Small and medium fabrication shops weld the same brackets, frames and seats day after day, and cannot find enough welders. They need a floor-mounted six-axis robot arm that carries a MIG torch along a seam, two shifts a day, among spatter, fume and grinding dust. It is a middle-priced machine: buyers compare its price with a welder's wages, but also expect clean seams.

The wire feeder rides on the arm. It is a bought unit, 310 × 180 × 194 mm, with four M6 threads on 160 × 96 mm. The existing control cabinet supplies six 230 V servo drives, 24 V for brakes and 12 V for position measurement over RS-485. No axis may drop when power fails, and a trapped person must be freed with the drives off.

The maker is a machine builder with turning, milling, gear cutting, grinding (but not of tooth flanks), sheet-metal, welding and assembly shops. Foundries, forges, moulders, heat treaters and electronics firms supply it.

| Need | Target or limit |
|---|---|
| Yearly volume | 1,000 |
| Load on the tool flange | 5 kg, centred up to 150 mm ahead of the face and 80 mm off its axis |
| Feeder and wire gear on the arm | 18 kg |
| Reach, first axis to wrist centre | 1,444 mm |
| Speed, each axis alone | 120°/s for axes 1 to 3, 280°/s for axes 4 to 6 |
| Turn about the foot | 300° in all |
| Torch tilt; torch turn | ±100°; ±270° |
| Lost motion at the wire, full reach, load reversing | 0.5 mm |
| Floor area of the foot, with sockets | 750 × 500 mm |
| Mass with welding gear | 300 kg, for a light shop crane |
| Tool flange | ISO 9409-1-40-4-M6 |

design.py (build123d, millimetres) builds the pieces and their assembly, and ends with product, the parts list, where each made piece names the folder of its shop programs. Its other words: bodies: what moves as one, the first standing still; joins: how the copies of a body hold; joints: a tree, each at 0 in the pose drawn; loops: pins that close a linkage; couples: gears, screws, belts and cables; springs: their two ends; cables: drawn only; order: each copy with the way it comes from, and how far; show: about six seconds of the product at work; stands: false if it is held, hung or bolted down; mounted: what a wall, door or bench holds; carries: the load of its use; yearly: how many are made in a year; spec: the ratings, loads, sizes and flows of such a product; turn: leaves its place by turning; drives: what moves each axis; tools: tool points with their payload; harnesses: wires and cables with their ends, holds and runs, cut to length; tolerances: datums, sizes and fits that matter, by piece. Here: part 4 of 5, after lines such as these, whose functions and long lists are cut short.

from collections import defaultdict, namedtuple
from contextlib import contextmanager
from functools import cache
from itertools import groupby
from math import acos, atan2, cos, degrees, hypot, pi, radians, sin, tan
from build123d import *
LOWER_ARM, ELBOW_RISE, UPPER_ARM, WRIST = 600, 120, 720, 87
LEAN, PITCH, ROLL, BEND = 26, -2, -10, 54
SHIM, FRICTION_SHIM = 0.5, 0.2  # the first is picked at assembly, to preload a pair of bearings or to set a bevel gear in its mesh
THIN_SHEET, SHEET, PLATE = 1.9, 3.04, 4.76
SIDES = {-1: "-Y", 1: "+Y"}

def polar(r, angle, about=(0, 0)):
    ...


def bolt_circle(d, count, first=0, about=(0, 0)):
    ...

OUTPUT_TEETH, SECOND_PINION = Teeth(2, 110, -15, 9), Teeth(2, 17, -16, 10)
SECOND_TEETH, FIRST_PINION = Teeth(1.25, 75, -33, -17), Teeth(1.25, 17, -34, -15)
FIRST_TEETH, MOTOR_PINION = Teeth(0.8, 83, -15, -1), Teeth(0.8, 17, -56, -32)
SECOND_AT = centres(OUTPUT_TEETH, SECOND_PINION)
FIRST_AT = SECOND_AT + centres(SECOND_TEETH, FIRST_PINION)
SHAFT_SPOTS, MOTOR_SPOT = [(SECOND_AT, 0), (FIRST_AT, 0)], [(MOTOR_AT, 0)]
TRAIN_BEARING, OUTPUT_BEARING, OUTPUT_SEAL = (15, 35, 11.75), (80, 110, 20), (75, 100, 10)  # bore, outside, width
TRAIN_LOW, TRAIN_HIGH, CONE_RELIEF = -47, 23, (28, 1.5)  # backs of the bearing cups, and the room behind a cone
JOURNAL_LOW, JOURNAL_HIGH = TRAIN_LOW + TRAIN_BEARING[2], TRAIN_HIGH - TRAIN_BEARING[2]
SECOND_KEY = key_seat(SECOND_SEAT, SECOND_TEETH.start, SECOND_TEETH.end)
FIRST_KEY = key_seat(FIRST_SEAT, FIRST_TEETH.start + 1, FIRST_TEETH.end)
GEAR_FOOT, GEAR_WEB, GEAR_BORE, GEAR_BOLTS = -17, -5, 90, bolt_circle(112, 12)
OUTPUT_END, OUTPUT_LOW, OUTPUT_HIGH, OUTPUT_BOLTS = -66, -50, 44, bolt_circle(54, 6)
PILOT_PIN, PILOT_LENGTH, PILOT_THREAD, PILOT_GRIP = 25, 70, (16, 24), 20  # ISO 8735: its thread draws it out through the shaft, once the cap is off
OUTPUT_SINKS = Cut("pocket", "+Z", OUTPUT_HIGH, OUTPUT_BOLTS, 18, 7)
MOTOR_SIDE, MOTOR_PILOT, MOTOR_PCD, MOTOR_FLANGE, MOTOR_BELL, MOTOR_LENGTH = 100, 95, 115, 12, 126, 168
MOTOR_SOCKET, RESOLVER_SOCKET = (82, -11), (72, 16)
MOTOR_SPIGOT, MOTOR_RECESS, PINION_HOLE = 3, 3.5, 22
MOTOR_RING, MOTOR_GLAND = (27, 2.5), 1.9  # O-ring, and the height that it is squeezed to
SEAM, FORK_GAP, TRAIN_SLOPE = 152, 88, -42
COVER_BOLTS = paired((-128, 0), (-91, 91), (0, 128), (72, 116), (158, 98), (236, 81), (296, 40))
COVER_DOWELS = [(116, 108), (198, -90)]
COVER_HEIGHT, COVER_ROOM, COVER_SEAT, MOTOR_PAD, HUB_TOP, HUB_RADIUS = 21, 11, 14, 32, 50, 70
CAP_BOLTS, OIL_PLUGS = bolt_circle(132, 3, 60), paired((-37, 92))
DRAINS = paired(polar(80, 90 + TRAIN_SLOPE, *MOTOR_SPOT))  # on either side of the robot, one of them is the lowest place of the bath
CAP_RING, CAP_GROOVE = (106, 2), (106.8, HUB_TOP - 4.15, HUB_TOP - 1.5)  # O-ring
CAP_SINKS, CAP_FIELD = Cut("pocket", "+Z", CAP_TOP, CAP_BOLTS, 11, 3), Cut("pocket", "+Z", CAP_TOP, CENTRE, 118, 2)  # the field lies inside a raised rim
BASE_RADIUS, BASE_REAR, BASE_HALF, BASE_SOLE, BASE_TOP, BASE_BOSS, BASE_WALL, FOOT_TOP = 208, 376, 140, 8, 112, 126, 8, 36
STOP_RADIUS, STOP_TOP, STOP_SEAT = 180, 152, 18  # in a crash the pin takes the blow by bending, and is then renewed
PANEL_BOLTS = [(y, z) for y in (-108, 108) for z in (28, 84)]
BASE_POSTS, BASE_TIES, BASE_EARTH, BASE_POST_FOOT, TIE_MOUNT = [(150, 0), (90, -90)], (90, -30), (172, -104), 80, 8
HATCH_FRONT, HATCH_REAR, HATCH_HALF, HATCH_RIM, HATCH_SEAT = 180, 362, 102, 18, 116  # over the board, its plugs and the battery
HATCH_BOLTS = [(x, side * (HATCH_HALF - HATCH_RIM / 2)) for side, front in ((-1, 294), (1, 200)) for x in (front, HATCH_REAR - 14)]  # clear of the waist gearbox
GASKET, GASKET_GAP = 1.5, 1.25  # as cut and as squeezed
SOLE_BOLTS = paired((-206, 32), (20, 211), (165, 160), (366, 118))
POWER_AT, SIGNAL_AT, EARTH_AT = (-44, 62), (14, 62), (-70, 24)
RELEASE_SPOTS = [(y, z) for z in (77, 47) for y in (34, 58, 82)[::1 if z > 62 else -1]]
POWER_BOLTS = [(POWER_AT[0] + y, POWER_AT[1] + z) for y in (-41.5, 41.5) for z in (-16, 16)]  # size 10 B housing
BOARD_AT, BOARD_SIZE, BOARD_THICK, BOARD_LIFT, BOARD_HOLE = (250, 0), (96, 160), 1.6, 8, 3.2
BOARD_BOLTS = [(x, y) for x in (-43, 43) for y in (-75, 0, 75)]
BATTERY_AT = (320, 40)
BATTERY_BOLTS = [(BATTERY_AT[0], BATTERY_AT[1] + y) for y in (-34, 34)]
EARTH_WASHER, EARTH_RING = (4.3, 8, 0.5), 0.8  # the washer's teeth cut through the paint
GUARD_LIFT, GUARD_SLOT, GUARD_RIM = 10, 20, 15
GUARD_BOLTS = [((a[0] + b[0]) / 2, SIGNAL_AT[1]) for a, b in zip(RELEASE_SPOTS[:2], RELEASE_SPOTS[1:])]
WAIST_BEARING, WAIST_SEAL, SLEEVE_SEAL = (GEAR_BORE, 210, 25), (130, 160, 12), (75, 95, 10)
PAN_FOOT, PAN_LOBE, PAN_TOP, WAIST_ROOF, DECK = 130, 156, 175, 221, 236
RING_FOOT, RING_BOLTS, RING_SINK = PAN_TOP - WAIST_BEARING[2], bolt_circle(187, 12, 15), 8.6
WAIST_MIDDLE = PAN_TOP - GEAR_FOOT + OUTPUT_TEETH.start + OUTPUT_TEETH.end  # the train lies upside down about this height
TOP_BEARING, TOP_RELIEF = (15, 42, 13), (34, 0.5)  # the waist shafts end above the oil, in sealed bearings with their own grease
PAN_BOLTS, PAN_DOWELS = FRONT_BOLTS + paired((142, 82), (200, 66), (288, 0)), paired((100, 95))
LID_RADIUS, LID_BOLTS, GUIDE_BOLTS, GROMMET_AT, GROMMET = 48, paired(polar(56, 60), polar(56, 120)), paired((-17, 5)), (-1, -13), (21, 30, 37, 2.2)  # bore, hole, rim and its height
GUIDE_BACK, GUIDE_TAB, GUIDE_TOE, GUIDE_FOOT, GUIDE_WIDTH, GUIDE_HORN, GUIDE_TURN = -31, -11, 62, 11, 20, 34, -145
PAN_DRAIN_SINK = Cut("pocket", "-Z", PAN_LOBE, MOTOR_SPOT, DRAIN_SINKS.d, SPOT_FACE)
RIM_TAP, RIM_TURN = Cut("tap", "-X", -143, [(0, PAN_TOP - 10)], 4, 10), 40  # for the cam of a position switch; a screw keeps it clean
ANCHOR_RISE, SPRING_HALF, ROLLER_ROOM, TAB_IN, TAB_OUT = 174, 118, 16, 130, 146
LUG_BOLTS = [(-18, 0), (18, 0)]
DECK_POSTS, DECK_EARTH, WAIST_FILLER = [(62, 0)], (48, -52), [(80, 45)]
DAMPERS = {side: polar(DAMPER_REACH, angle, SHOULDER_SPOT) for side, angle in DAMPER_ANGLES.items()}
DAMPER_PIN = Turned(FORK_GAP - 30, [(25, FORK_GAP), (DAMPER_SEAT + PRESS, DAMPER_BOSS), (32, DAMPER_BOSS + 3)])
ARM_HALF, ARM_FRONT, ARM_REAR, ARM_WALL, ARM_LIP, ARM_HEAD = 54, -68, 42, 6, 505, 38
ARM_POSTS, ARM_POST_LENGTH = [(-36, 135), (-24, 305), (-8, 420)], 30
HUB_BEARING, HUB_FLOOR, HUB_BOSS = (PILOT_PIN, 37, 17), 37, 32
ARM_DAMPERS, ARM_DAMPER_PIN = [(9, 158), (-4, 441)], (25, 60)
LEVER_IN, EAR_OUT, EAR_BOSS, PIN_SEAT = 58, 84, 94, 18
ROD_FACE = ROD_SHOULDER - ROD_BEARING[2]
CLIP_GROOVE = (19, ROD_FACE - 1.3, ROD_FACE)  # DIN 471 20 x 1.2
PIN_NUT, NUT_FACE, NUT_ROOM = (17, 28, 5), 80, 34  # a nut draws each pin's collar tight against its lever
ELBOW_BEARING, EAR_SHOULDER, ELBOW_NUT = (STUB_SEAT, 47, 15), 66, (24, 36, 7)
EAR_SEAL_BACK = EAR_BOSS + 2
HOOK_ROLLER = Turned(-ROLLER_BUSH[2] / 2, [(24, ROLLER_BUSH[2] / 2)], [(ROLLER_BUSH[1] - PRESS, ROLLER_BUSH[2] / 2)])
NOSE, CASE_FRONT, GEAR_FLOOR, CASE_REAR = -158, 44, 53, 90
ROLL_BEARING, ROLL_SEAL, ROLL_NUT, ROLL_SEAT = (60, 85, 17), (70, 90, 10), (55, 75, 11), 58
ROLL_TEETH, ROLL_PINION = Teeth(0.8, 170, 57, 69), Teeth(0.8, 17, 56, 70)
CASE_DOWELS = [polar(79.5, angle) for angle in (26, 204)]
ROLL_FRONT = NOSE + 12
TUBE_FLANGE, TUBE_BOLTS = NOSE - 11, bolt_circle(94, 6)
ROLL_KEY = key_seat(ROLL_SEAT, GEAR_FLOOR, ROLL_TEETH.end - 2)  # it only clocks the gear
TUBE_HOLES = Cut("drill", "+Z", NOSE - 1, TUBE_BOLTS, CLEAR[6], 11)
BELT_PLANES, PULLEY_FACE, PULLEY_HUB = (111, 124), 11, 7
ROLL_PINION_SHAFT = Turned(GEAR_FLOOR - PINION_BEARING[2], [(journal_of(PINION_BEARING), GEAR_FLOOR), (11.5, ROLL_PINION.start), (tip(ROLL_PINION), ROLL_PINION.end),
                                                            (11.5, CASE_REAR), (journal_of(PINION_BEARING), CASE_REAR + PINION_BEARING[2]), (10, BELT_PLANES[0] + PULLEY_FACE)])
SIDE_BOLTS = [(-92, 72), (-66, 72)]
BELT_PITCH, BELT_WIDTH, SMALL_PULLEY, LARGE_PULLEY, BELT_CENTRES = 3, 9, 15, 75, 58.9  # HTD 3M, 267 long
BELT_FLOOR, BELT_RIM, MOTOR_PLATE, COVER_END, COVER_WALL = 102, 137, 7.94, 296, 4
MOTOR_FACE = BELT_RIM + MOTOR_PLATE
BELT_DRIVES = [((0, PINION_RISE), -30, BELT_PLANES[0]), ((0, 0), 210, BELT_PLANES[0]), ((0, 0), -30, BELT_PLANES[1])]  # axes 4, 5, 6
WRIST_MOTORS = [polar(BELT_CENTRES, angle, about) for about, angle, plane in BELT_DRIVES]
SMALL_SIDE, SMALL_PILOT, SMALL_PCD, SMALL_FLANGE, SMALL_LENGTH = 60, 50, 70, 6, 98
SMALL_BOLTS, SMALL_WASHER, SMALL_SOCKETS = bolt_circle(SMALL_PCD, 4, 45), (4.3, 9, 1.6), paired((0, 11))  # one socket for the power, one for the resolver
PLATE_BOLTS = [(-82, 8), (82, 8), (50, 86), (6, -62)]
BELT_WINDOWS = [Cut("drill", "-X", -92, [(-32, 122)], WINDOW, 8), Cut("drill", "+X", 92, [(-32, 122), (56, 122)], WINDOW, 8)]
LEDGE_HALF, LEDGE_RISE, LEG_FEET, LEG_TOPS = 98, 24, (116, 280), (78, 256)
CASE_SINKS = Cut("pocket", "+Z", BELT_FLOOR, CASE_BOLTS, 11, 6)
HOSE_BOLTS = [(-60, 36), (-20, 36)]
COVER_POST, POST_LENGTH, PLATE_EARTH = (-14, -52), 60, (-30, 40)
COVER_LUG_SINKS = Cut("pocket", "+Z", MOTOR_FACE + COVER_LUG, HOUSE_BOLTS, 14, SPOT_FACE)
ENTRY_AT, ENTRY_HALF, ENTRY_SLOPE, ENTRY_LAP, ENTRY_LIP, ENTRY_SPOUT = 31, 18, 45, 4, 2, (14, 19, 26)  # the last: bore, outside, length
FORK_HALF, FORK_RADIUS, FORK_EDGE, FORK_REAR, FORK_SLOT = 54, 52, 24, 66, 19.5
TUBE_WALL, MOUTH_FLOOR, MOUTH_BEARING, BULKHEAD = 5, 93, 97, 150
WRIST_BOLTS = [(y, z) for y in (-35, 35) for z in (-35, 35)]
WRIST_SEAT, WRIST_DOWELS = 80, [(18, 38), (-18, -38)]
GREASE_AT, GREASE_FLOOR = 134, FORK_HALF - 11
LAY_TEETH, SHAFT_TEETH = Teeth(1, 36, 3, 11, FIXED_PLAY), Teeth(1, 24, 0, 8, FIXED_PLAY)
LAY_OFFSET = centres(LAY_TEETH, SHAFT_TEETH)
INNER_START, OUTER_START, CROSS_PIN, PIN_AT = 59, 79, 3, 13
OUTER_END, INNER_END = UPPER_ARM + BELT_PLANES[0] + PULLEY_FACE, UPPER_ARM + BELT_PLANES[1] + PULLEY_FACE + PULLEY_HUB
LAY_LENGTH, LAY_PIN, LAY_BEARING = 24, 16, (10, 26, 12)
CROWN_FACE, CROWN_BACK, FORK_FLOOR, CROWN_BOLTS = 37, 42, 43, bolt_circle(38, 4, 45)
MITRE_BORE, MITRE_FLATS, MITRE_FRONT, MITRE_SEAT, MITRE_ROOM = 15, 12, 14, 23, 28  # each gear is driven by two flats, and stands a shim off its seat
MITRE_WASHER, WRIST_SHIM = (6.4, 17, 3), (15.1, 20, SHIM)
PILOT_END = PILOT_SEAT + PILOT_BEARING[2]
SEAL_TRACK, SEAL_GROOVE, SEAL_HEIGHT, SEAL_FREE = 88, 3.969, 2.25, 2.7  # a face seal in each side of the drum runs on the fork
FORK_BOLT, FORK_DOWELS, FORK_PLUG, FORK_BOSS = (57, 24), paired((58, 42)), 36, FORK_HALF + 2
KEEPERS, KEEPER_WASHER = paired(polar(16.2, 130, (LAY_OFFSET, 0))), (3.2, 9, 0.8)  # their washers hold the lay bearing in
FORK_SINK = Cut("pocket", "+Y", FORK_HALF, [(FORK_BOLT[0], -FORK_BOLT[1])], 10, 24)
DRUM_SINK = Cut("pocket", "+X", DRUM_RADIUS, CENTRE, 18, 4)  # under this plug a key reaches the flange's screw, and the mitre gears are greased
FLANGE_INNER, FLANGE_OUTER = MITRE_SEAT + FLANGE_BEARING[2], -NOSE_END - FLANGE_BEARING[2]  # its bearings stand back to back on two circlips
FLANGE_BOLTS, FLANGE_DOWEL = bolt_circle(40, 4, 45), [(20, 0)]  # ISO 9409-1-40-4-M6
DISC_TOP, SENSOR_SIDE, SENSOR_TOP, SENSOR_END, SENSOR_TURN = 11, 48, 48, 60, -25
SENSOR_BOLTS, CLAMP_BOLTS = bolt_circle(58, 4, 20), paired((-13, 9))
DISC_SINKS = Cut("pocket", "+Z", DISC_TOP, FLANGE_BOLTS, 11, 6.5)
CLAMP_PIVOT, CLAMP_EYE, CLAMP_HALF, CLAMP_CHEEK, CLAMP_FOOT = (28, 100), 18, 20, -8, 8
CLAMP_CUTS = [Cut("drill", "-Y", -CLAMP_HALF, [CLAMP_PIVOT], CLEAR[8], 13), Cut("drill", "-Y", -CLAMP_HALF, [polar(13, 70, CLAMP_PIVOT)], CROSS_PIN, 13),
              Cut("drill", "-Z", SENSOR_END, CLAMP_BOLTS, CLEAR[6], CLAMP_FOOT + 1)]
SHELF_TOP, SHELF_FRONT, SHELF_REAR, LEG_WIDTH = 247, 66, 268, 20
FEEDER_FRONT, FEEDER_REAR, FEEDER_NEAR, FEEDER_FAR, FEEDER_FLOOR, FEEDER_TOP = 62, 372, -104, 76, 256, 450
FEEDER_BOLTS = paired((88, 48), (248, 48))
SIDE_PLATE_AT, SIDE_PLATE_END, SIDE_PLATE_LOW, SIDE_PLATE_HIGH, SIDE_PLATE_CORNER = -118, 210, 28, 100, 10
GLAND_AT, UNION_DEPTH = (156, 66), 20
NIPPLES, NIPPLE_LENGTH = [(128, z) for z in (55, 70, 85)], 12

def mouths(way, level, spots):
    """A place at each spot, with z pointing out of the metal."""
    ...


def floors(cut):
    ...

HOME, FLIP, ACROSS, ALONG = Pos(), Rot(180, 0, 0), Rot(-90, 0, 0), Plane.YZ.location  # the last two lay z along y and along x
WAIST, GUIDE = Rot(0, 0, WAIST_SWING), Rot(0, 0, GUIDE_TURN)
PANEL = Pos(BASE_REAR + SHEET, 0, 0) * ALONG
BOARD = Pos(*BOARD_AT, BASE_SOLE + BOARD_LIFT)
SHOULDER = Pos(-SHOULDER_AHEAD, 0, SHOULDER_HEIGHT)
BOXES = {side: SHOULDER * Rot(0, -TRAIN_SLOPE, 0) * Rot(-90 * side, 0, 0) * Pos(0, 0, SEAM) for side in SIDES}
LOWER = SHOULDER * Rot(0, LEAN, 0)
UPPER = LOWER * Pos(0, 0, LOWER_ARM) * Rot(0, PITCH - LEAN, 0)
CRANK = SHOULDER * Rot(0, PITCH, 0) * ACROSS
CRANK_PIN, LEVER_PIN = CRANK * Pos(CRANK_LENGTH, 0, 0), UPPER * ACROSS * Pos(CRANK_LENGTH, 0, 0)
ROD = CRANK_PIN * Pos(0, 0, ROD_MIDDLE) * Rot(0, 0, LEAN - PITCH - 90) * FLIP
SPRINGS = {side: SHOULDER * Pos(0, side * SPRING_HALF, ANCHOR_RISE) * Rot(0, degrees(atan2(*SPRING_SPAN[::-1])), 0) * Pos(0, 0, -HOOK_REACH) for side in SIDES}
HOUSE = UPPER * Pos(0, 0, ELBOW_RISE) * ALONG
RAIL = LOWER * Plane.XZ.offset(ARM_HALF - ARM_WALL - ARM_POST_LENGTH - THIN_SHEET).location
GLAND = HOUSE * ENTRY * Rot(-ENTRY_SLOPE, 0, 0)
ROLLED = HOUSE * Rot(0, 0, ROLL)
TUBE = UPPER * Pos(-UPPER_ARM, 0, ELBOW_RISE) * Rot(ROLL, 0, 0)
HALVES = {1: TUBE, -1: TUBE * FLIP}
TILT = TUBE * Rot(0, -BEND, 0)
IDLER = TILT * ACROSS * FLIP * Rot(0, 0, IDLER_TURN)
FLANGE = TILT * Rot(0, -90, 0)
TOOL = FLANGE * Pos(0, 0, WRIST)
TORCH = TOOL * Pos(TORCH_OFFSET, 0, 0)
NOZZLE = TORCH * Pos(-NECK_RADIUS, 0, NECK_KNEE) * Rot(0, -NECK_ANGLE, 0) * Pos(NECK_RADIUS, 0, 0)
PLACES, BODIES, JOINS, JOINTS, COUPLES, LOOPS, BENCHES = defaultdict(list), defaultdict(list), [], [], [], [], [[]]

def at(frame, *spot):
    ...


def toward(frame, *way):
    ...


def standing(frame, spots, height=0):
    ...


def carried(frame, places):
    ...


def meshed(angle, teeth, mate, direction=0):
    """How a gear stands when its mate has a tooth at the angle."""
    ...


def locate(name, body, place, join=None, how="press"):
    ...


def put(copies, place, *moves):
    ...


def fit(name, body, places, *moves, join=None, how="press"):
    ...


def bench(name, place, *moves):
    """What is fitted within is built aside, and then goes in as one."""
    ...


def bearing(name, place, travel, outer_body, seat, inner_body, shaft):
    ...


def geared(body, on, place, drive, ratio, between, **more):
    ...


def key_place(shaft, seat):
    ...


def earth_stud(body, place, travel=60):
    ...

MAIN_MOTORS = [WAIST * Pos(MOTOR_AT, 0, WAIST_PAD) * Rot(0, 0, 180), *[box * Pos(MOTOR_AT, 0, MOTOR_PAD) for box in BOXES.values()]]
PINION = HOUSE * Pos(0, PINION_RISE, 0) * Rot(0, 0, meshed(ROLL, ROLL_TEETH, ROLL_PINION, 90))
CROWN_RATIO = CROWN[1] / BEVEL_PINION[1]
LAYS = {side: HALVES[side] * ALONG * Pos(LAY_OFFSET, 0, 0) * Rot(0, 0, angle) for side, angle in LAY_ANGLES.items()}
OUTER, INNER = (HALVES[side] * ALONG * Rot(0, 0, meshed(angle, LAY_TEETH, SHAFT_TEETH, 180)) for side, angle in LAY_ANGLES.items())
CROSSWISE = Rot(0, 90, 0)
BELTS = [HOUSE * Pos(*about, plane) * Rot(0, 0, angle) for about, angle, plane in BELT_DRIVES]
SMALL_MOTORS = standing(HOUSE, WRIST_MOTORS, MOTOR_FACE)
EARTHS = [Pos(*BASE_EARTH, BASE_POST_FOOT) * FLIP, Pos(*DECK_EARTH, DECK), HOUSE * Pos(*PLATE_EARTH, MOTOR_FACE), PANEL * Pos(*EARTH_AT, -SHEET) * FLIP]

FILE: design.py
# ================================================================ order of assembly
# Screws in links and gearboxes are class 12.9 and, like the stub shafts, go in with thread locker. The flat joints round the three oil baths, the heads of the
# screws that leave them, the pilot pins, the cable sleeve's seat and the plates of the base take sealant. The elbow, axis 4 and the wrist run in grease. None of these is drawn
# A taper roller bearing goes in whole; on the bench its cup and its cone are pressed in apart
# The spur shafts stand on fixed centres. These are measured, and each pinion is picked from classes of tooth thickness 0.01 apart. Only the motor is shifted to set its mesh.
def gear_train(n, axis, link, box, angle, joint, sense, motor):
    """The gears of axis n with their bearings; they go in from the motor's side. Gives the rotor's place."""
    way = 1 if n > 1 else -1
    second_angle = meshed(angle, OUTPUT_TEETH, SECOND_PINION)
    first_angle = meshed(second_angle, SECOND_TEETH, FIRST_PINION)
    second, first = box * Pos(SECOND_AT, 0, 0) * Rot(0, 0, second_angle), box * Pos(FIRST_AT, 0, 0) * Rot(0, 0, first_angle)
    in_frame = ("Train bearing", Pos(0, 0, TRAIN_LOW)) if n > 1 else ("Top bearing", Pos(0, 0, JOURNAL_LOW - TOP_BEARING[2]))
    gear, shims = box * Rot(0, 0, angle) if n > 1 else WAIST * Pos(0, 0, PAN_TOP - GEAR_FOOT), standing(box, SHAFT_SPOTS, TRAIN_HIGH)
    if n == 1:
        fit("Train shim", "frame", shims, -60)
    with bench(f"{axis} gears", box, way * 140):  # wheels and bearings overlap, so the three are meshed in a carrier and go in together
        fit("Output gear", link, gear)
        for stage, shaft, key in (("Second", second, SECOND_KEY), ("First", first, FIRST_KEY)):
            body = f"{axis} {stage.lower()} shaft"
            with bench(body, box, (80, 0, 0)):
                pinion = fit(f"{stage} shaft", body, shaft)
                fit("Key", body, key_place(shaft, key), (30, 0, 0))
                fit(f"{stage} wheel", body, shaft, 50 if stage == "First" else -50, join=pinion)
                for name, cup in (in_frame, ("Train bearing", Pos(0, 0, TRAIN_HIGH) * FLIP)):  # pressed on with the shaft on the anvil; the outer rings slide into their seats
                    bearing(name, shaft * cup, -40, "frame", None, body, pinion)
    if n == 1:
        fit("Hub screw", link, standing(gear, GEAR_BOLTS, GEAR_WEB), 140)
    else:
        fit("Gear screw", link, standing(gear, GEAR_BOLTS, GEAR_WEB), 90)
        fit("Train shim", "frame", shims, 30)
    geared(f"{axis} second shaft", "frame", second, joint, -sense * OUTPUT_TEETH.count / SECOND_PINION.count, [f"Second shaft-{n}", f"Output gear-{n}"])
    geared(f"{axis} first shaft", "frame", first, f"{axis} second shaft", -SECOND_TEETH.count / FIRST_PINION.count, [f"First shaft-{n}", f"Second wheel-{n}"])
    geared(f"{axis} rotor", "frame", motor, f"{axis} first shaft", -way * FIRST_TEETH.count / MOTOR_PINION.count, [f"Main rotor-{n}", f"First wheel-{n}"])
    return motor * Rot(0, 0, way * meshed(first_angle, FIRST_TEETH, MOTOR_PINION) + 180 * (n == 1))  # the waist motor faces the other way


def main_motor(axis, motor, rotor):
    fit("Motor O-ring", "frame", motor * Pos(0, 0, -MOTOR_SPIGOT - MOTOR_GLAND / 2), 40)
    put([locate("Main motor", "frame", motor), locate("Main rotor", f"{axis} rotor", rotor)], motor, 120)
    fit("Motor screw", "frame", standing(motor, bolt_circle(MOTOR_PCD, 4, 45), MOTOR_FLANGE), 200)


def build_waist():
    """Base, waist and frame."""
    fit("Base", "base", HOME)
    fit("Tie mount", "base", [Pos(*spot, BASE_POST_FOOT) * FLIP * Rot(0, 0, angle) for spot, angle in zip(BASE_POSTS, BASE_TIES)], 120)
    fit("Stop pin", "base", Pos(-STOP_RADIUS, 0, 0), 60, join="Base-1")
    fit("Waist hub", "base", WAIST, 40)
    fit("Cable sleeve", "base", Pos(0, 0, DECK) * FLIP, -40, join="Waist hub-1")
    with bench("waist bearing", HOME, 140):
        fit("Waist pan", "frame", WAIST)
        fit("Oil plug", "frame", carried(WAIST, floors(PAN_DRAIN_SINK)), 50)
        fit("Rim screw", "frame", carried(WAIST * Rot(0, 0, RIM_TURN) * Pos(0.3, 0, 0), mouths(*RIM_TAP[1:4])), 30)
        fit("Waist seal", "frame", Pos(0, 0, RING_FOOT - 15), 60, join="Waist pan-1")
        bearing("Waist bearing", WAIST * Pos(0, 0, RING_FOOT), 40, "frame", None, "base", None)
        fit("Ring screw", "frame", standing(WAIST, RING_BOLTS, PAN_TOP - RING_SINK), 50)
    rotor = gear_train(1, "waist", "base", WAIST * Pos(0, 0, WAIST_MIDDLE) * FLIP, 0, "waist", 1, MAIN_MOTORS[0])
    fit("Housing dowel", "frame", standing(WAIST, PAN_DOWELS, PAN_TOP), 90, join="Waist pan-1")
    with bench("frame", HOME, 90):
        fit("Frame", "frame", HOME)
        fit("Sleeve seal", "frame", Pos(0, 0, WAIST_ROOF + SLEEVE_SEAL[2]) * FLIP, 80, join="Frame-1")
    for side, way in SIDES.items():
        pin = fit("Damper pin", "frame", mouths(way, 0, [DAMPERS[side]]), 110, join="Frame-1")
        fit("Damper sleeve", "frame", mouths(way, side * DAMPER_PIN.start, [DAMPERS[side]]), -40, join=pin)
    fit("Oil plug", "frame", standing(HOME, WAIST_FILLER, DECK), 60)
    fit("Pan screw", "frame", standing(WAIST, PAN_BOLTS, DECK), 520)
    main_motor("waist", MAIN_MOTORS[0], rotor)


def build_shoulder():
    """The two shoulder gearboxes: the near one swings the lower arm, the far one the crank."""
    for n, side, axis, link, joint, place, angle in ((2, -1, "shoulder", "lower arm", "shoulder", LOWER, LEAN), (3, 1, "elbow", "crank", "crank", CRANK, PITCH)):
        box, angle, shaft, cover = BOXES[side], side * (angle + TRAIN_SLOPE), f"Output shaft-{n - 1}", f"Gearbox cover-{n - 1}"
        output = box * Rot(0, 0, angle)
        fit("Output seal", "frame", box * Pos(0, 0, OUTPUT_LOW - OUTPUT_SEAL[2] - 2), 90, join="Frame-1")
        with bench(f"{axis} output shaft", output, 110):
            fit("Output shaft", link, output)
            bearing("Output bearing", box * Pos(0, 0, OUTPUT_LOW), -50, "frame", "Frame-1", link, shaft)
            fit("Friction shim", link, output * Pos(0, 0, OUTPUT_END - FRICTION_SHIM), -20)
        rotor = gear_train(n, axis, link, box, angle, joint, side, MAIN_MOTORS[n - 1])
        fit("Housing dowel", "frame", standing(box, COVER_DOWELS), 70, join="Frame-1")
        fit("Gearbox cover", "frame", box, 70)
        fit("Cover screw", "frame", standing(box, COVER_BOLTS, COVER_SEAT), 80)
        bearing("Output bearing", box * Pos(0, 0, OUTPUT_HIGH) * FLIP, -50, "frame", cover, link, shaft)
        with bench(link, place, (0, 0, 340) if side < 0 else (300, 0, 0)):
            fit(link.capitalize(), link, place)
            if side < 0:
                fit("Hub bearing", link, LOWER * ACROSS * Pos(0, 0, HUB_FLOOR), 40, join="Lower arm-1")
                for mouth in carried(LOWER, mouths("+Y", ARM_HALF, ARM_DAMPERS)):
                    pin = fit("Arm damper pin", link, mouth, 70, join="Lower arm-1")
                    fit("Damper sleeve", link, mouth * Pos(0, 0, 1), 40, join=pin)
        pin = fit("Pilot pin", link, output * Pos(0, 0, OUTPUT_END - (PILOT_GRIP if side < 0 else PILOT_LENGTH - PILOT_GRIP)), 190, join=shaft)
        JOINS.append([pin, f"{link.capitalize()}-1", "press"])
        fit("Arm screw", link, carried(output, floors(OUTPUT_SINKS)), 160)
        fit("Output shim", "frame", box * Pos(0, 0, OUTPUT_HIGH), 30)
        with bench(f"{axis} cap", box, 30):
            fit("Bearing cap", "frame", box)
            fit("Cap O-ring", "frame", box * Pos(0, 0, sum(CAP_GROOVE[1:]) / 2), -20)
        fit("Cap screw", "frame", carried(box, floors(CAP_SINKS)), 40)
        fit("Oil plug", "frame", standing(box, OIL_PLUGS, MOTOR_PAD) + standing(box, DRAINS, COVER_SEAT), 50)
        main_motor(axis, MAIN_MOTORS[n - 1], rotor)
    fit("Rod pin", "crank", CRANK_PIN, -40, (260, 0, 0), join="Crank-1")
    fit("Rod pin nut", "crank", CRANK_PIN * Pos(0, 0, NUT_FACE), 40)


def crown_wheel(body, axle, journal, screw):
    fit("Crown wheel", body, axle * Pos(0, 0, LAY_OFFSET), 30)
    fit(screw, body, standing(axle, CROWN_BOLTS, CROWN_BACK), 40)
    fit("Wrist shim", body, axle * Pos(0, 0, FORK_FLOOR - SHIM), 20)
    bearing("Tilt bearing", axle * Pos(0, 0, FORK_FLOOR), 20, "tube", None, body, journal)

def build_wrist():
    """Tilt body, flange and bevel gears between the two fork halves. The tilt body is warmed to 80 degrees for its tight rings."""
    fit("Tilt body", "tilt body", TILT)
    bearing("Pilot bearing", IDLER * Pos(0, 0, -PILOT_END), 70, "tilt body", "Tilt body-1", "idler", None)
    fit("Flange circlip", "tilt body", FLANGE * Pos(0, 0, FLANGE_INNER), 60, join="Tilt body-1", how="snap")
    fit("Flange circlip", "tilt body", FLANGE * Pos(0, 0, FLANGE_OUTER) * FLIP, -30, join="Tilt body-1", how="snap")
    by_the_hub = (0, -70, 0)  # the inner bearing, the gear and its washer come in by the idler's bore
    inner = FLANGE * Pos(0, 0, MITRE_SEAT)
    put([locate("Flange bearing outer ring", "tilt body", inner, "Tilt body-1"), locate("Flange bearing inner ring", "flange", inner)], inner, -26, by_the_hub)
    fit("Wrist shim", "flange", FLANGE * Pos(0, 0, MITRE_SEAT - SHIM), -22, by_the_hub)
    fit("Mitre gear", "flange", FLANGE, -17, by_the_hub)
    fit("Mitre washer", "flange", FLANGE * Pos(0, 0, MITRE_FRONT - MITRE_WASHER[2]), -12, by_the_hub)
    fit("Flange spacer", "flange", FLANGE, 60)
    bearing("Flange bearing", FLANGE * Pos(0, 0, FLANGE_OUTER), 30, "tilt body", "Tilt body-1", "flange", None)
    fit("Tool flange", "flange", FLANGE, 80)  # drawn in by its thread, against the inner rings and the spacer
    fit("Mitre screw", "flange", FLANGE * Pos(0, 0, MITRE_FRONT - MITRE_WASHER[2]) * FLIP, 90)
    fit("Oil plug", "tilt body", carried(TILT, floors(DRUM_SINK)), 30)
    crown_wheel("tilt body", TILT * ACROSS, fit("Trunnion", "tilt body", TILT * ACROSS, 30, join="Tilt body-1"), "Crown screw")
    fit("Idler shim", "tilt body", IDLER * Pos(0, 0, MITRE_SEAT - SHIM), 30)
    with bench("idler", IDLER, 70):
        shaft = fit("Idler shaft", "idler", IDLER)
        bearing("Idler bearing", IDLER * Pos(0, 0, MITRE_SEAT), -70, "tilt body", None, "idler", shaft)
        fit("Wrist shim", "idler", IDLER * Pos(0, 0, MITRE_SEAT - SHIM), -60)
        fit("Mitre gear", "idler", IDLER, -60, join=shaft)
        crown_wheel("idler", IDLER, shaft, "Idler screw")
    fit("Wrist seal", "tilt body", [axle * Pos(0, 0, FORK_SLOT - SEAL_HEIGHT) for axle in (TILT * ACROSS, IDLER)], 50)
    fit("Fork half", "tube", HALVES[1], (0, 70, 0))
    for k, place in enumerate(carried(TUBE, mouths("-Y", 0, FORK_DOWELS)), 1):
        fit("Small dowel", "tube", place, 70, join=f"Fork half-{k}")
    fit("Fork half", "tube", HALVES[-1], (0, 70, 0))
    for k, (side, body) in enumerate(((1, "bend pinion"), (-1, "turn pinion")), 1):
        half, lay = HALVES[side], LAYS[side]
        fit("Fork screw", "tube", carried(half, floors(FORK_SINK)), 80)
        fit("Wrist plug", "tube", half * ACROSS * Pos(0, 0, FORK_BOSS), 20, join=f"Fork half-{k}")
        with bench(body, lay, 70):
            fit("Bevel pinion", body, lay)
            bearing("Lay bearing", lay * Pos(0, 0, FORK_REAR - LAY_BEARING[2]), 50, "tube", None, body, f"Bevel pinion-{k}")
        fit("Keeper washer", "tube", standing(half * ALONG, KEEPERS, FORK_REAR), 50)
        fit("Keeper screw", "tube", standing(half * ALONG, KEEPERS, FORK_REAR + KEEPER_WASHER[2]), 50)
        fit("Lay wheel", body, hub := lay * (Pos(0, 0, FORK_REAR + LAY_LENGTH) * FLIP if side > 0 else Pos(0, 0, FORK_REAR)), -40 * side)
        fit("Cross pin", body, hub * Pos(0, 0, LAY_PIN) * CROSSWISE, 90, join=f"Lay wheel-{k}")


def build_upper_arm():
    """Upper arm and wrist, built on the bench."""
    with bench("upper arm", LOWER, 160):
        fit("Elbow housing", "upper arm", UPPER)
        fit("Rod pin", "upper arm", LEVER_PIN, -200, join="Elbow housing-1")
        fit("Rod pin nut", "upper arm", LEVER_PIN * Pos(0, 0, NUT_FACE), 40)
        with bench("tube", HOUSE, -260):
            fit("Arm tube", "tube", TUBE)
            for lay, body in zip(LAYS.values(), ("bend pinion", "turn pinion")):
                bearing("Tail bearing", lay * Pos(0, 0, MOUTH_FLOOR), -50, "tube", "Arm tube-1", body, None)
            fit("Tubular shaft", "tube", ROLLED, 20)
            fit("Tube screw", "tube", standing(ROLLED, TUBE_BOLTS, TUBE_HOLES.level), 280)
            fit("Roll seal", "upper arm", HOUSE * Pos(0, 0, NOSE + 0.5), 260, join="Elbow housing-1")
            bearing("Roll bearing", HOUSE * Pos(0, 0, ROLL_FRONT + ROLL_BEARING[2]) * FLIP, -250, "upper arm", "Elbow housing-1", "tube", "Tubular shaft-1")
            fit("Roll spacer", "tube", ROLLED, 250)
        bearing("Roll bearing", HOUSE * Pos(0, 0, GEAR_FLOOR - ROLL_BEARING[2]), 250, "upper arm", "Elbow housing-1", "tube", "Tubular shaft-1")
        fit("Key", "tube", key_place(ROLLED, ROLL_KEY), (5, 0, 0), 250)
        with bench("roll gears", HOUSE, 250):  # the gear lies between the pinion's bearings, and takes the pinion in with it
            fit("Roll gear", "tube", ROLLED, join="Tubular shaft-1")
            with bench("roll pinion", HOUSE, (0, 40, 0)):
                pinion = fit("Roll pinion", "roll pinion", PINION)
                for level, travel in ((ROLL_PINION_SHAFT.start, -20), (CASE_REAR, 50)):
                    bearing("Pinion bearing", PINION * Pos(0, 0, level), travel, "upper arm", None, "roll pinion", pinion)
        fit("Roll nut", "tube", ROLLED * Pos(0, 0, ROLL_TEETH.end), 250)
        with bench("outer shaft", OUTER, -800):
            fit("Outer drive shaft", "outer shaft", OUTER)
            fit("Shaft bush", "outer shaft", [OUTER * Pos(0, 0, OUTER_START), OUTER * Pos(0, 0, OUTER_END) * FLIP], -20, join="Outer drive shaft-1")
            bearing("Shaft bearing", OUTER * Pos(0, 0, MOUTH_BEARING), -40, "tube", None, "outer shaft", "Outer drive shaft-1")
            fit("Shaft circlip", "tube", OUTER * Pos(0, 0, MOUTH_BEARING) * FLIP, 40, join="Arm tube-1", how="snap")
            fit("Outer pinion", "outer shaft", OUTER * Pos(0, 0, OUTER_START), -30, join="Outer drive shaft-1")
        bearing("Shaft bearing", HOUSE * Pos(0, 0, CASE_REAR), 200, "upper arm", None, "outer shaft", "Outer drive shaft-1")
        fit("Small dowel", "upper arm", standing(HOUSE, CASE_DOWELS, CASE_REAR), 200, join="Elbow housing-1")
        fit("Belt housing", "upper arm", HOUSE, 200)
        fit("Case screw", "upper arm", carried(HOUSE, floors(CASE_SINKS)), 200)
        with bench("inner shaft", INNER, -820):
            fit("Inner drive shaft", "inner shaft", INNER)
            fit("Inner pinion", "inner shaft", hub := INNER * Pos(0, 0, INNER_START + 18) * FLIP, 30)
            fit("Cross pin", "inner shaft", hub * Pos(0, 0, PIN_AT) * CROSSWISE, 30, join="Inner pinion-1")
        fit("Small dowel", "tube", standing(TUBE * ALONG, WRIST_DOWELS, FORK_REAR), -30, join="Arm tube-1")
        with bench("wrist", HOUSE, -60):
            build_wrist()
        for half in HALVES.values():
            fit("Wrist screw", "tube", standing(half * ALONG, WRIST_BOLTS[2:], WRIST_SEAT), 27, (50, 0, 0))
            fit("Grease nipple", "tube", half * Pos(GREASE_AT, GREASE_FLOOR, 0) * ACROSS, 30)
        fit("Roll pulley", "roll pinion", PINION * Pos(0, 0, BELT_PLANES[0] + PULLEY_FACE) * FLIP, -180, join="Roll pinion-1", how="clamp")
        fit("Bend pulley", "outer shaft", OUTER * Pos(0, 0, OUTER_END) * FLIP, -180, join="Outer drive shaft-1", how="clamp")
        fit("Belt", "upper arm", BELTS[:2], 180)
        fit("Turn pulley", "inner shaft", HOUSE * Pos(0, 0, BELT_PLANES[1]), 180, join="Inner drive shaft-1", how="clamp")
        fit("Belt", "upper arm", BELTS[2], 180)
        fit("Motor plate", "upper arm", HOUSE * Pos(0, 0, BELT_RIM), 180)
        fit("Motor plate screw", "upper arm", standing(HOUSE, PLATE_BOLTS, MOTOR_FACE), 180)
        for n, (axis, motor, (_, _, plane)) in enumerate(zip(("roll", "bend", "turn"), SMALL_MOTORS, BELT_DRIVES), 1):
            with bench(f"{axis} motor", motor, 180):
                put([locate("Wrist motor", "upper arm", motor), locate("Wrist rotor", f"{axis} rotor", motor)], motor)
                fit("Motor pulley", f"{axis} rotor", motor * Pos(0, 0, plane - MOTOR_FACE), -40, join=f"Wrist rotor-{n}", how="clamp")
            fit("Motor washer", "upper arm", standing(motor, SMALL_BOLTS, SMALL_FLANGE), 140)
            fit("Wrist motor screw", "upper arm", standing(motor, SMALL_BOLTS, SMALL_FLANGE + SMALL_WASHER[2]), 140)
        fit("Window plug", "upper arm", [place for cut in BELT_WINDOWS for place in carried(HOUSE, mouths(*cut[1:4]))], 30, join="Belt housing-1", how="snap")


def couple_wrist():
    """What each wrist motor turns on the way to its axis."""
    geared("roll pinion", "upper arm", PINION * Pos(0, 0, CASE_REAR), "roll", -ROLL_TEETH.count / ROLL_PINION.count, ["Roll pinion-1", "Roll gear-1"])
    geared("bend pinion", "tube", LAYS[1] * Pos(0, 0, FORK_REAR), "bend", -CROWN_RATIO, ["Bevel pinion-1", "Crown wheel-1"])
    geared("outer shaft", "tube", OUTER * Pos(0, 0, MOUTH_BEARING), "bend pinion", -LAY_TEETH.count / SHAFT_TEETH.count, ["Outer pinion-1", "Lay wheel-1"])
    # The tilt body is the carrier of a bevel differential, so the motor of axis 6 also turns with axis 5, and both motors turn with axis 4.
    geared("idler", "tilt body", IDLER * Pos(0, 0, MITRE_SEAT), "turn", -1, ["Mitre gear-2", "Mitre gear-1"])
    geared("turn pinion", "tube", LAYS[-1] * Pos(0, 0, FORK_REAR), "idler", -CROWN_RATIO, ["Bevel pinion-2", "Crown wheel-2"])
    geared("inner shaft", "tube", INNER * Pos(0, 0, OUTER_START), "turn pinion", -LAY_TEETH.count / SHAFT_TEETH.count, ["Inner pinion-1", "Lay wheel-2"])
    for n, (axis, shaft) in enumerate((("roll", "roll pinion"), ("bend", "outer shaft"), ("turn", "inner shaft")), 1):
        geared(f"{axis} rotor", "upper arm", SMALL_MOTORS[n - 1], shaft, LARGE_PULLEY / SMALL_PULLEY, [f"Motor pulley-{n}", f"{axis.capitalize()} pulley-1"], belt=f"Belt-{n}")


def build_elbow():
    """Elbow pivots and tie rod."""
    for side in SIDES:
        stub = UPPER * Rot(-90 * side, 0, 0)
        fit("Elbow seal", "upper arm", stub * Pos(0, 0, LEVER_IN), 70, join="Elbow housing-1")
        shaft = fit("Stub shaft", "lower arm", stub, 120)
        bearing("Elbow bearing", stub * Pos(0, 0, EAR_SHOULDER), 70, "upper arm", "Elbow housing-1", "lower arm", shaft)
        fit("Elbow nut", "lower arm", stub * Pos(0, 0, EAR_SHOULDER + ELBOW_BEARING[2]), 60)
        with bench(f"ear cap {SIDES[side]}", stub, 50):
            cap = fit("Ear cap", "upper arm", stub, join="Elbow housing-1")
            fit("Ear seal", "upper arm", stub * Pos(0, 0, EAR_SEAL_BACK) * FLIP, 20, join=cap)
    with bench("tie rod", HOME, (0, -20, 0), (260, 0, 0)):
        fit("Tie rod", "tie rod", ROD)
        for n, (pin, body) in enumerate(((CRANK_PIN, "crank"), (LEVER_PIN, "upper arm")), 1):
            bearing("Rod bearing", pin * Pos(0, 0, ROD_FACE), -30, "tie rod", "Tie rod-1", body, f"Rod pin-{n}")
            fit("Rod circlip", "tie rod", pin * Pos(0, 0, ROD_FACE) * FLIP, 30, join="Tie rod-1", how="snap")
    for n, (pin, body) in enumerate(((CRANK_PIN, "crank"), (LEVER_PIN, "upper arm")), 1):
        fit("Circlip", body, pin * Pos(0, 0, CLIP_GROOVE[1] + 0.05), -30, join=f"Rod pin-{n}", how="snap")


def fit_electrics():
    """The harness is tied to its guide on the bench, and its plugs go up through the open sleeve. It is then tied to its rail, which carries it into the lower arm.
    Lid and gland close round it last."""
    fit("Harness post", "frame", standing(HOME, DECK_POSTS, DECK), 120)
    fit("Harness post", "upper arm", standing(HOUSE, [COVER_POST], MOTOR_FACE), 140)
    for body, place in zip(("base", "frame", "upper arm"), EARTHS):
        earth_stud(body, place, 120)
    with bench("harness rail", LOWER, (0, 10, 0), (0, 0, -530)):
        fit("Harness rail", "lower arm", RAIL)
        fit("Arm post", "lower arm", standing(RAIL, ARM_POSTS, THIN_SHEET), 20)
        fit("Tie mount", "lower arm", [place * FLIP for place in standing(RAIL, ARM_POSTS)], 20)
    lowest, *others = carried(LOWER, mouths("-Y", -ARM_HALF, ARM_POSTS))
    fit("Post screw", "lower arm", lowest, 20, (-300, 0, 0))
    fit("Post screw", "lower arm", others, 80)
    with bench("sleeve lid", HOME, 70, (-330, 0, 0)):
        fit("Sleeve lid", "frame", Pos(0, 0, DECK))
        fit("Grommet", "frame", Pos(*GROMMET_AT, DECK), (0, -40, 0))
        fit("Lid segment", "frame", Pos(0, 0, DECK), (0, -40, 0))
    fit("Cable guide", "frame", GUIDE, -250)
    fit("Lid screw", "frame", standing(HOME, LID_BOLTS, DECK + SHEET) + standing(GUIDE, GUIDE_BOLTS, DECK + SHEET), 70)
    fit("Harness gland", "upper arm", GLAND, (0, -60, 60))
    with bench("floor plate", HOME, -80):
        fit("Floor plate", "base", Pos(0, 0, BASE_SOLE - THIN_SHEET))
        fit("Board post", "base", standing(BOARD, BOARD_BOLTS, -BOARD_LIFT), 30)
        fit("Measuring board", "base", BOARD, 30)
        fit("Board screw", "base", standing(BOARD, BOARD_BOLTS, BOARD_THICK), 30)
        fit("Battery", "base", Pos(*BATTERY_AT, BASE_SOLE), 40)
        fit("Battery screw", "base", standing(HOME, BATTERY_BOLTS, BASE_SOLE + 2), 40)
    fit("Floor plate screw", "base", mouths("-Z", BASE_SOLE - THIN_SHEET, SOLE_BOLTS), 30)
    with bench("connector plate", PANEL, 60):
        fit("Connector plate", "base", PANEL * Pos(0, 0, -SHEET))
        earth_stud("base", EARTHS[-1])
        fit("Small nut", "base", PANEL * Pos(*EARTH_AT), 30)
        fit("Power socket", "base", PANEL * Pos(*POWER_AT), 30)
        fit("Socket screw", "base", standing(PANEL, POWER_BOLTS, 4), 40)
        fit("Small nut", "base", [place * FLIP for place in standing(PANEL, POWER_BOLTS, -SHEET)], 30)
        for name, spots in (("Signal socket", [SIGNAL_AT]), ("Brake release button", RELEASE_SPOTS)):
            fit(name, "base", standing(PANEL, spots), 60)
            fit("Panel nut", "base", standing(PANEL, spots, -SHEET), -60)
        fit("Guard post", "base", standing(PANEL, GUARD_BOLTS), 30)
        fit("Button guard", "base", PANEL * Pos(0, 0, GUARD_LIFT), 30)
        fit("Guard screw", "base", standing(PANEL, GUARD_BOLTS, GUARD_LIFT + SHEET), 30)
    fit("Panel screw", "base", standing(PANEL, PANEL_BOLTS), 50)
    fit("Hatch gasket", "base", Pos(0, 0, HATCH_SEAT), 3, (220, 0, 0))
    fit("Base hatch", "base", Pos(0, 0, HATCH_SEAT + GASKET_GAP), 3, (220, 0, 0))
    fit("Hatch screw", "base", standing(HOME, HATCH_BOLTS, HATCH_SEAT + GASKET_GAP + SHEET), 120)
    fit("Motor cover", "upper arm", HOUSE, 160)
    fit("Motor cover screw", "upper arm", carried(HOUSE, floors(COVER_LUG_SINKS)), 200)


def hang_springs():
    """The two balancing springs and the lifting lugs beside their anchors."""
    for side, which in ((-1, "Near"), (1, "Far")):
        anchor = SHOULDER * Pos(0, side * SPRING_HALF, ANCHOR_RISE) * Rot(90 * side, 0, 0)
        for body, pin, moves in (("frame", anchor, (36, (-200, 0, 0))), ("lower arm", UPPER * Pos(0, side * SPRING_HALF, 0) * Rot(-90 * side, 0, 0), (60,))):
            with bench(f"{which.lower()} roller of the {body}", pin, *moves):
                roller = fit("Hook roller", body, pin)
                fit("Roller bush", body, pin * Pos(0, 0, HOOK_ROLLER.start), 30, join=roller)
                fit("Spring bolt", body, pin * Pos(0, 0, -ROLLER_ROOM / 2), 50)
        fit(f"{which} spring", "frame", SPRINGS[side], (-200, 0, 0))
        lug = SHOULDER * Pos(0, side * TAB_OUT, ANCHOR_RISE) * Rot(0, -90, 0) * Rot(-90 * side, 0, 0)
        fit("Lifting lug", "frame", lug, 80)
        fit("Lug screw", "frame", standing(lug, [(v, u) for u, v in LUG_BOLTS], PLATE), 80)


def fit_welding_gear():
    """Welding gear."""
    fit("Hose plate", "upper arm", HOUSE * Pos(0, 0, COVER_END), 30)
    fit("Plate screw", "upper arm", standing(HOUSE, HOSE_BOLTS, COVER_END + PLATE), 30)
    fit("Side plate", "upper arm", UPPER, (0, 80, 0))
    fit("Plate screw", "upper arm", carried(UPPER, mouths("+Y", EAR_OUT + PLATE, SIDE_BOLTS)), 160)
    fit("Gas union", "upper arm", union := UPPER * ALONG * Pos(*GLAND_AT, SIDE_PLATE_AT - PLATE) * FLIP, 40)
    fit("Panel nut", "upper arm", union * Pos(0, 0, -PLATE), -40)
    fit("Blanking nipple", "upper arm", standing(UPPER * ALONG, NIPPLES, SIDE_PLATE_AT), 40)
    with bench("feeder", UPPER, 160):
        fit("Wire feeder", "upper arm", UPPER)
        fit("Feeder bracket", "upper arm", UPPER, -20)
        fit("Feeder screw", "upper arm", carried(UPPER, mouths("-Z", SHELF_TOP - PLATE, FEEDER_BOLTS)), 140)
    for side, way in SIDES.items():
        fit("Bracket screw", "upper arm", carried(UPPER, mouths(way, side * (LEDGE_HALF + PLATE), [(x, ELBOW_RISE + LEDGE_RISE) for x in LEG_FEET])), 100)
    fit("Flange dowel", "flange", standing(TOOL, FLANGE_DOWEL), 30, join="Mount disc-1")
    fit("Mount disc", "flange", TOOL, 30)
    fit("Disc screw", "flange", carried(TOOL, floors(DISC_SINKS)), 40)
    put([locate(name, "flange", TOOL) for name in ("Collision sensor", "Sensor boot")], TOOL, 30)
    fit("Sensor screw", "flange", standing(TOOL, SENSOR_BOLTS, DISC_TOP + 3), 70)
    fit("Torch clamp", "flange", TOOL, 30)
    fit("Clamp foot screw", "flange", standing(TOOL, CLAMP_BOLTS, SENSOR_END + CLAMP_FOOT), 80)
    put([locate(name, "flange", place) for name, place in (("Torch body", TOOL), ("Torch key", TOOL * Pos(0, -9, 0)), ("Torch key", TOOL * Pos(0, 9, 0)),
                                                           ("Torch knob", TORCH * Pos(22, 0, 142) * CROSSWISE), ("Torch knob", TORCH * Pos(-6, -24, 138) * ACROSS * FLIP),
                                                           ("Neck nut", TORCH), ("Torch neck", TORCH), ("Gas nozzle", NOZZLE))], TOOL, (0, 120, 0))
    fit("Clamp screw", "flange", carried(TOOL, mouths("-Y", -CLAMP_HALF, [CLAMP_PIVOT])), 60)
    fit("Cross pin", "flange", carried(TOOL, mouths("-Y", -CLAMP_HALF / 2, CLAMP_CUTS[1].spots)), 60, join="Torch clamp-1")


build_waist()
build_shoulder()
build_upper_arm()
couple_wrist()
build_elbow()
fit_electrics()
hang_springs()
fit_welding_gear()


# ================================================================ wiring
# Supply rails, all from the controller's cabinet, which is left out:
#   3 x 230 V from six servo drives, 5 A (10 A peak) for each main motor and 1.4 A (2.2 A peak) for each wrist motor, by the power socket; the stop circuit's two contactors cut it;
#   24 V, 0.6 A for each main brake and 0.3 A for each wrist brake, by the power socket and the break contact of that axis's release button;
#   24 V, 2.7 A, through a 3.4 Ah battery unit beside the cabinet, by pin 37 alone: a button that is held puts it straight on to its brake;
#   12 V, 0.7 A for the measuring board, by the signal socket with the RS-485 link; the 7.2 V battery keeps its turn counters alive;
#   24 V of the stop circuit through the collision sensor's break contact, by its lead to the torch, and on by the pull drive's cable and the feeder's control cable.
# Each motor has a screened power cable and a screened resolver cable, on plugs of their own. Earth cores and power screens end on the bar of the power socket's
# first-make earth contact, and so do the studs on plate, base, frame and upper arm. Each resolver's screen ends on pin 7 of its socket on the measuring board.
LINK_NETS = ["+12V", "GND", "A", "B"]
FORWARD, UP, DOWN = (-1, 0, 0), (0, 0, 1), (0, 0, -1)
POWER_PINS = {**{str(k + 1): at(PANEL * Pos(*POWER_AT), 7 * (k // 6 - 2.5), 5 * (k % 6 - 2.5), -12) for k in range(37)},
              **{f"PE{k + 1}": at(PANEL * Pos(*POWER_AT), 5 * (k // 5) - 29, 6 * (k % 5 - 2), -12) for k in range(9)}}
AXES, EARTH_WIRE = range(1, 7), "2.5 mm2 green-yellow flex"


def resolver_nets(n):
    bridge = (n + 1) // 2
    return [f"EXC{bridge}A", f"EXC{bridge}B", f"SIN{n}", "GND", f"COS{n}", "GND", "GND"]


def motor_cable(n):
    size, d, amps = (0.75, 5.4, 5) if n < 4 else (0.34, 4.3, 1.4)
    phases = [[f"{phase}{n}", str(6 * n - 6 + pin), str(pin), colour, amps] for pin, (phase, colour) in enumerate(zip("UVW", ("brown", "black", "grey")), 1)]
    return {"kind": f"4x{size} screened robot cable, ETFE, 600 V", "d": d, "from": "power", "to": f"m{n}", "cores": [*phases, ["PE", f"PE{n}", "4", "green-yellow", 0]]}


def brake_wires(n):
    amps = 0.6 if n < 4 else 0.3
    return [[f"HOLD{n}", f"power.{6 * n - 1}", f"b{n}.1", "AWG24 white flex", amps], [f"BRAKE{n}", f"b{n}.2", f"m{n}.5", "AWG24 red PTFE flex", amps],
            ["+24V", f"b{n - 1}.3" if n > 1 else "power.37", f"b{n}.3", "AWG22 red flex", 2.7], ["0V", f"power.{6 * n}", f"m{n}.6", "AWG24 blue PTFE flex", amps]]


def resolver_cable(n):
    cores = zip(resolver_nets(n), ("white", "brown", "green", "yellow", "grey", "pink", "screen"))
    return {"kind": "3x2x0.08 screened robot cable", "d": 4.3, "from": f"r{n}", "to": f"s{n}",
            "cores": [[net, str(pin), str(pin), colour, 0.04 * (pin < 3)] for pin, (net, colour) in enumerate(cores, 1)]}


def terminal(copy, by, frame, place, out, row=(0, 1, 0), **more):
    return {"on": copy, "by": by, "at": at(frame, *place), "out": toward(frame, *out), "row": toward(frame, *row), **more}


def tie(copy, frame, place, along):
    return {"tie": copy, "at": at(frame, *place), "along": toward(frame, *along)}


def sleeved(*via):
    return {"via": list(via), "cover": "braid"}


def earth_end(n, out):
    return terminal(f"Earth screw-{n}", "ring M4", EARTHS[n - 1], (0, 0, EARTH_WASHER[2]), out, UP)


BUNDLE, ARM_BUNDLE = 11, 7.6  # its radius in the waist and in the lower arm
ARM_HARNESS = {
    "name": "Arm", "after": "Post screw-3",
    "ends": {"power": terminal("Power socket-1", "ferrule", PANEL, (*POWER_AT, -12), DOWN, pins=POWER_PINS),
             **{f"b{n}": terminal(f"Brake release button-{n}", "spade 2.8", PANEL, (*spot, -24), DOWN, pitch=4.5) for n, spot in enumerate(RELEASE_SPOTS, 1)},
             "base earth": earth_end(1, (1, 0, 0)), "frame earth": earth_end(2, (1, 0, 0)), "arm earth": earth_end(3, (1, 0, 0)), "plate earth": earth_end(4, (1, 0, 0)),
             **{f"r{n}": {"board": "Measuring board-1", "ref": f"J{n}", "keyed": "numbered sleeves and stepped lengths", "after": "Floor plate screw-8"} for n in AXES},
             **{f"{end}{n}": terminal(f"Main motor-{n}", plug, motor, (*spot, MOTOR_BELL), DOWN, keyed="each reaches only its motor")
                for n, motor in enumerate(MAIN_MOTORS, 1) for end, plug, spot in (("m", "M23 8", MOTOR_SOCKET), ("s", "M12 8", RESOLVER_SOCKET))},
             **{f"{end}{n}": terminal(f"Wrist motor-{n - 3}", plug, motor, (*spot, SMALL_LENGTH + 2), UP, (1, 0, 0), keyed="numbered sleeves")
                for n, motor in enumerate(SMALL_MOTORS, 4) for end, plug, spot in zip("ms", ("Mini-Fit 2x3", "Micro-Fit 2x4"), SMALL_SOCKETS)}},
    "holds": {"split": {"at": [290, -20, 66], "along": FORWARD},
              "base": tie("Tie mount-1", HOME, (*BASE_POSTS[0], BASE_POST_FOOT - TIE_MOUNT - BUNDLE), FORWARD),
              "loop": tie("Tie mount-2", HOME, (*BASE_POSTS[1], BASE_POST_FOOT - TIE_MOUNT - BUNDLE), (*polar(1, 90 + BASE_TIES[1]), 0)),
              "foot": tie("Cable guide-1", GUIDE, (GUIDE_TOE - GUIDE_WIDTH / 2, GUIDE_HORN - 10, GUIDE_FOOT + SHEET + BUNDLE), (-0.6, 0.8, 0)),
              **{f"guide{n}": tie("Cable guide-1", GUIDE, (GUIDE_BACK + SHEET + BUNDLE, 0, z), UP) for n, z in enumerate((88, 158), 1)},
              "lid": {"by": "Grommet-1", "at": [*GROMMET_AT, DECK + SHEET / 2], "along": UP, "after": "@sleeve lid"},
              "deck": tie("Harness post-1", HOME, (DECK_POSTS[0][0] - 3, -17, DECK + 52), (0.66, -0.15, 0.74)),
              **{f"arm{n}": tie(f"Tie mount-{n + 2}", RAIL, (*spot, -TIE_MOUNT - ARM_BUNDLE), (0, 1, 0)) for n, spot in enumerate(ARM_POSTS, 1)},
              "gland": {"by": "Harness gland-1", "at": at(GLAND), "along": toward(GLAND, *UP), "after": "Harness gland-1"},
              "cover": tie("Harness post-2", GLAND, (0, 0, ENTRY_SPOUT[2]), UP)},
    "runs": [["power", 81, "split"], *[[f"b{n}", length, "split"] for n, length in zip(AXES, (95, 115, 140, 140, 115, 95))], ["plate earth", 130, "split"],
             ["base earth", 200, "split"], sleeved("split", 195, [226, -62, 72], "base"),  # with slack to draw the connector plate out
             *[[f"r{n}", length, "base"] for n, length in zip(AXES, (135, 120, 105, 105, 120, 135))],
             sleeved("base", 120, "loop"),
             sleeved("loop", 800, *[[*polar(r, angle), z] for r, angle, z in ((130, -90, 60), (120, -160, 54), (110, 130, 44), (100, 60, 34), (88, -10, 28), (74, -70, 26))], "foot"),
             sleeved("foot", 190, at(GUIDE, 40, -28, 36), "guide1", 70, "guide2", 88, "lid", 87, "deck"),
             *[sleeved("deck", length + extra, *points, f"{end}{n}") for end, extra in (("m", 0), ("s", 20))
               for n, length, points in ((1, 235, ([95, -50, 330], [118, -72, 280], [135, -50, 262])), (2, 330, ([110, -60, 335], [138, -130, 310], [110, -200, 280])),
                                         (3, 370, ([105, 0, 315], [135, 60, 270], [135, 140, 270], [105, 205, 274])))],
             sleeved("deck", 455, [55, -8, 370], at(LOWER, 50, 0, 10), at(LOWER, -14, 0, 60), "arm1"),
             sleeved("arm1", 171, "arm2", 118, "arm3"),
             sleeved("arm3", 384, at(LOWER, -2, 0, 540), at(UPPER, 40, 0, -4), at(UPPER, 130, 0, 12), "gland", ENTRY_SPOUT[2], "cover"),
             ["deck", 110, "frame earth"], ["cover", 130, "arm earth"],
             *[["cover", length + extra, at(HOUSE, 0.1 * x, 0.4 * y - 6, 250), at(HOUSE, 0.6 * x, 0.7 * y, 282), f"{end}{n}"]
               for n, length, (x, y) in zip(AXES[3:], (175, 160, 175), WRIST_MOTORS) for end, extra in (("m", 0), ("s", 20))]],
    "wires": [*[wire for n in AXES for wire in brake_wires(n)], ["PE", "frame earth.1", "arm earth.1", EARTH_WIRE],
              *[["PE", f"power.PE{n}", f"{stud} earth.1", EARTH_WIRE] for n, stud in enumerate(("plate", "base", "frame"), 7)]],
    "cables": [cable(n) for n in AXES for cable in (motor_cable, resolver_cable)],
}
LINK_HARNESS = {
    "name": "Link", "after": "Panel screw-4",
    "ends": {"socket": terminal("Signal socket-1", "lead", PANEL, (*SIGNAL_AT, -14), DOWN, pitch=2.5), "board": {"board": "Measuring board-1", "ref": "J7"}},
    "runs": [{"via": ["socket", 160, "board"], "cover": "twisted"}],
    "wires": [[net, f"socket.{pin}", f"board.{pin}", f"AWG24 {colour}", 0.7] for pin, (net, colour) in enumerate(zip(LINK_NETS, ("red", "black", "white", "green")), 1)],
}
BATTERY_HARNESS = {
    "name": "Battery", "after": "Battery screw-2",
    "ends": {"pack": terminal("Battery-1", "lead", HOME, (BATTERY_AT[0], BATTERY_AT[1] + 20, BASE_SOLE + 17), UP, pitch=2.5), "board": {"board": "Measuring board-1", "ref": "J8"}},
    "runs": [["pack", 70, "board"]],
    "wires": [["VBAT", "pack.1", "board.1", "AWG24 red", 0.1], ["GND", "pack.2", "board.2", "AWG24 black", 0.1]],
}


# ================================================================ lines of the welding gear
def feeder_hose(name, k):
    """Gas comes in by the union. This torch is gas-cooled, so the feeder's air and water hoses are parked on blanking nipples"""
    copy, end = (f"Blanking nipple-{k}", (SIDE_PLATE_AT + NIPPLE_LENGTH, *NIPPLES[k - 1])) if k else ("Gas union-1", (SIDE_PLATE_AT - PLATE + UNION_DEPTH, *GLAND_AT))
    return {"name": name, "ends": {"feeder": terminal("Wire feeder-1", "fitting", UPPER, (-16, *polar(8, 90 * k - 90, (22, 280))), FORWARD),
                                   "plate": terminal(copy, "fitting", UPPER, end, (1, 0, 0))},
            "runs": [["feeder", 345 + 10 * k, at(UPPER, -60 - 10 * k, 92, 216), at(UPPER, -8 - 8 * k, end[1] - 2, 100), "plate"]],
            "cables": [{"kind": "black PU hose 6x4", "d": 6, "from": "feeder", "to": "plate"}]}

SENSOR_HARNESS = {
    "name": "Sensor",
    "ends": {"sensor": terminal("Collision sensor-1", "lead", TOOL * Rot(0, 0, SENSOR_TURN), (0, SENSOR_SIDE / 2, 30), (0, 1, 0), UP, pitch=1.2),
             "torch": terminal("Torch body-1", "M8 3", TORCH, (0, 24, 100), (0, 1, 0), UP)},
    "runs": [["sensor", 140, "torch"]],
    "cables": [{"kind": "2x0.14 black PUR cable", "d": 3.2, "from": "sensor", "to": "torch", "cores": [["STOP1", "1", "1", "brown", 0.1], ["STOP2", "2", "3", "blue", 0.1]]}],
}
FEEDER_HARNESSES = [feeder_hose(name, k) for k, name in enumerate(("Gas", "Air", "Water out", "Water back"))]


def line(d, finish, *points):
    """Points are (body, frame, place, heading)."""
    return {"d": d, "finish": finish, "through": [[body, at(frame, *place), toward(frame, *heading)] for body, frame, place, heading in points]}


def on_arm(*points):
    return [("upper arm", UPPER, place, heading) for place, heading in points]


def spiral(start, way, radius, turns):
    """A wrap round a straight stretch of a line on the upper arm."""
    axis, pitch = UPPER * Plane(start, z_dir=way).location, way.length / turns
    return [("upper arm", axis, (*polar(radius, angle), pitch * angle / 360), (*polar(1, angle + 90), pitch / (2 * pi * radius))) for angle in range(0, 360 * turns + 1, 90)]


def under_feeder(x):
    return [((x, -40, FEEDER_FLOOR), DOWN), ((x, -76, 224), (0, -1, -0.6))]


# The user's dress pack hangs free; it is cut for the work at hand, and not for the axes' whole ranges.
# Its lines are drawn without their cores, and end on the floor on their way to the welding supply
RUBBER, GREY_JACKET, RED_JACKET = "black rubber", "#6e6e64 plastic", "#d03a28 plastic"
SPARE_LEADS = [(RUBBER, 130, -100), (GREY_JACKET, 210, -70)]
TIE_BAND = [(24, 0, (0, 1)), (14, 9.5, (-1, 0)), (-14, 9.5, (-1, 0)), (-24, 0, (0, -1)), (-14, -9.5, (1, 0)), (14, -9.5, (1, 0)), (34, 4, (1, 0.6))]
WRAP_START, WRAP_WAY = Vector(-160, 2, 304), Vector(-190, 48, -118)
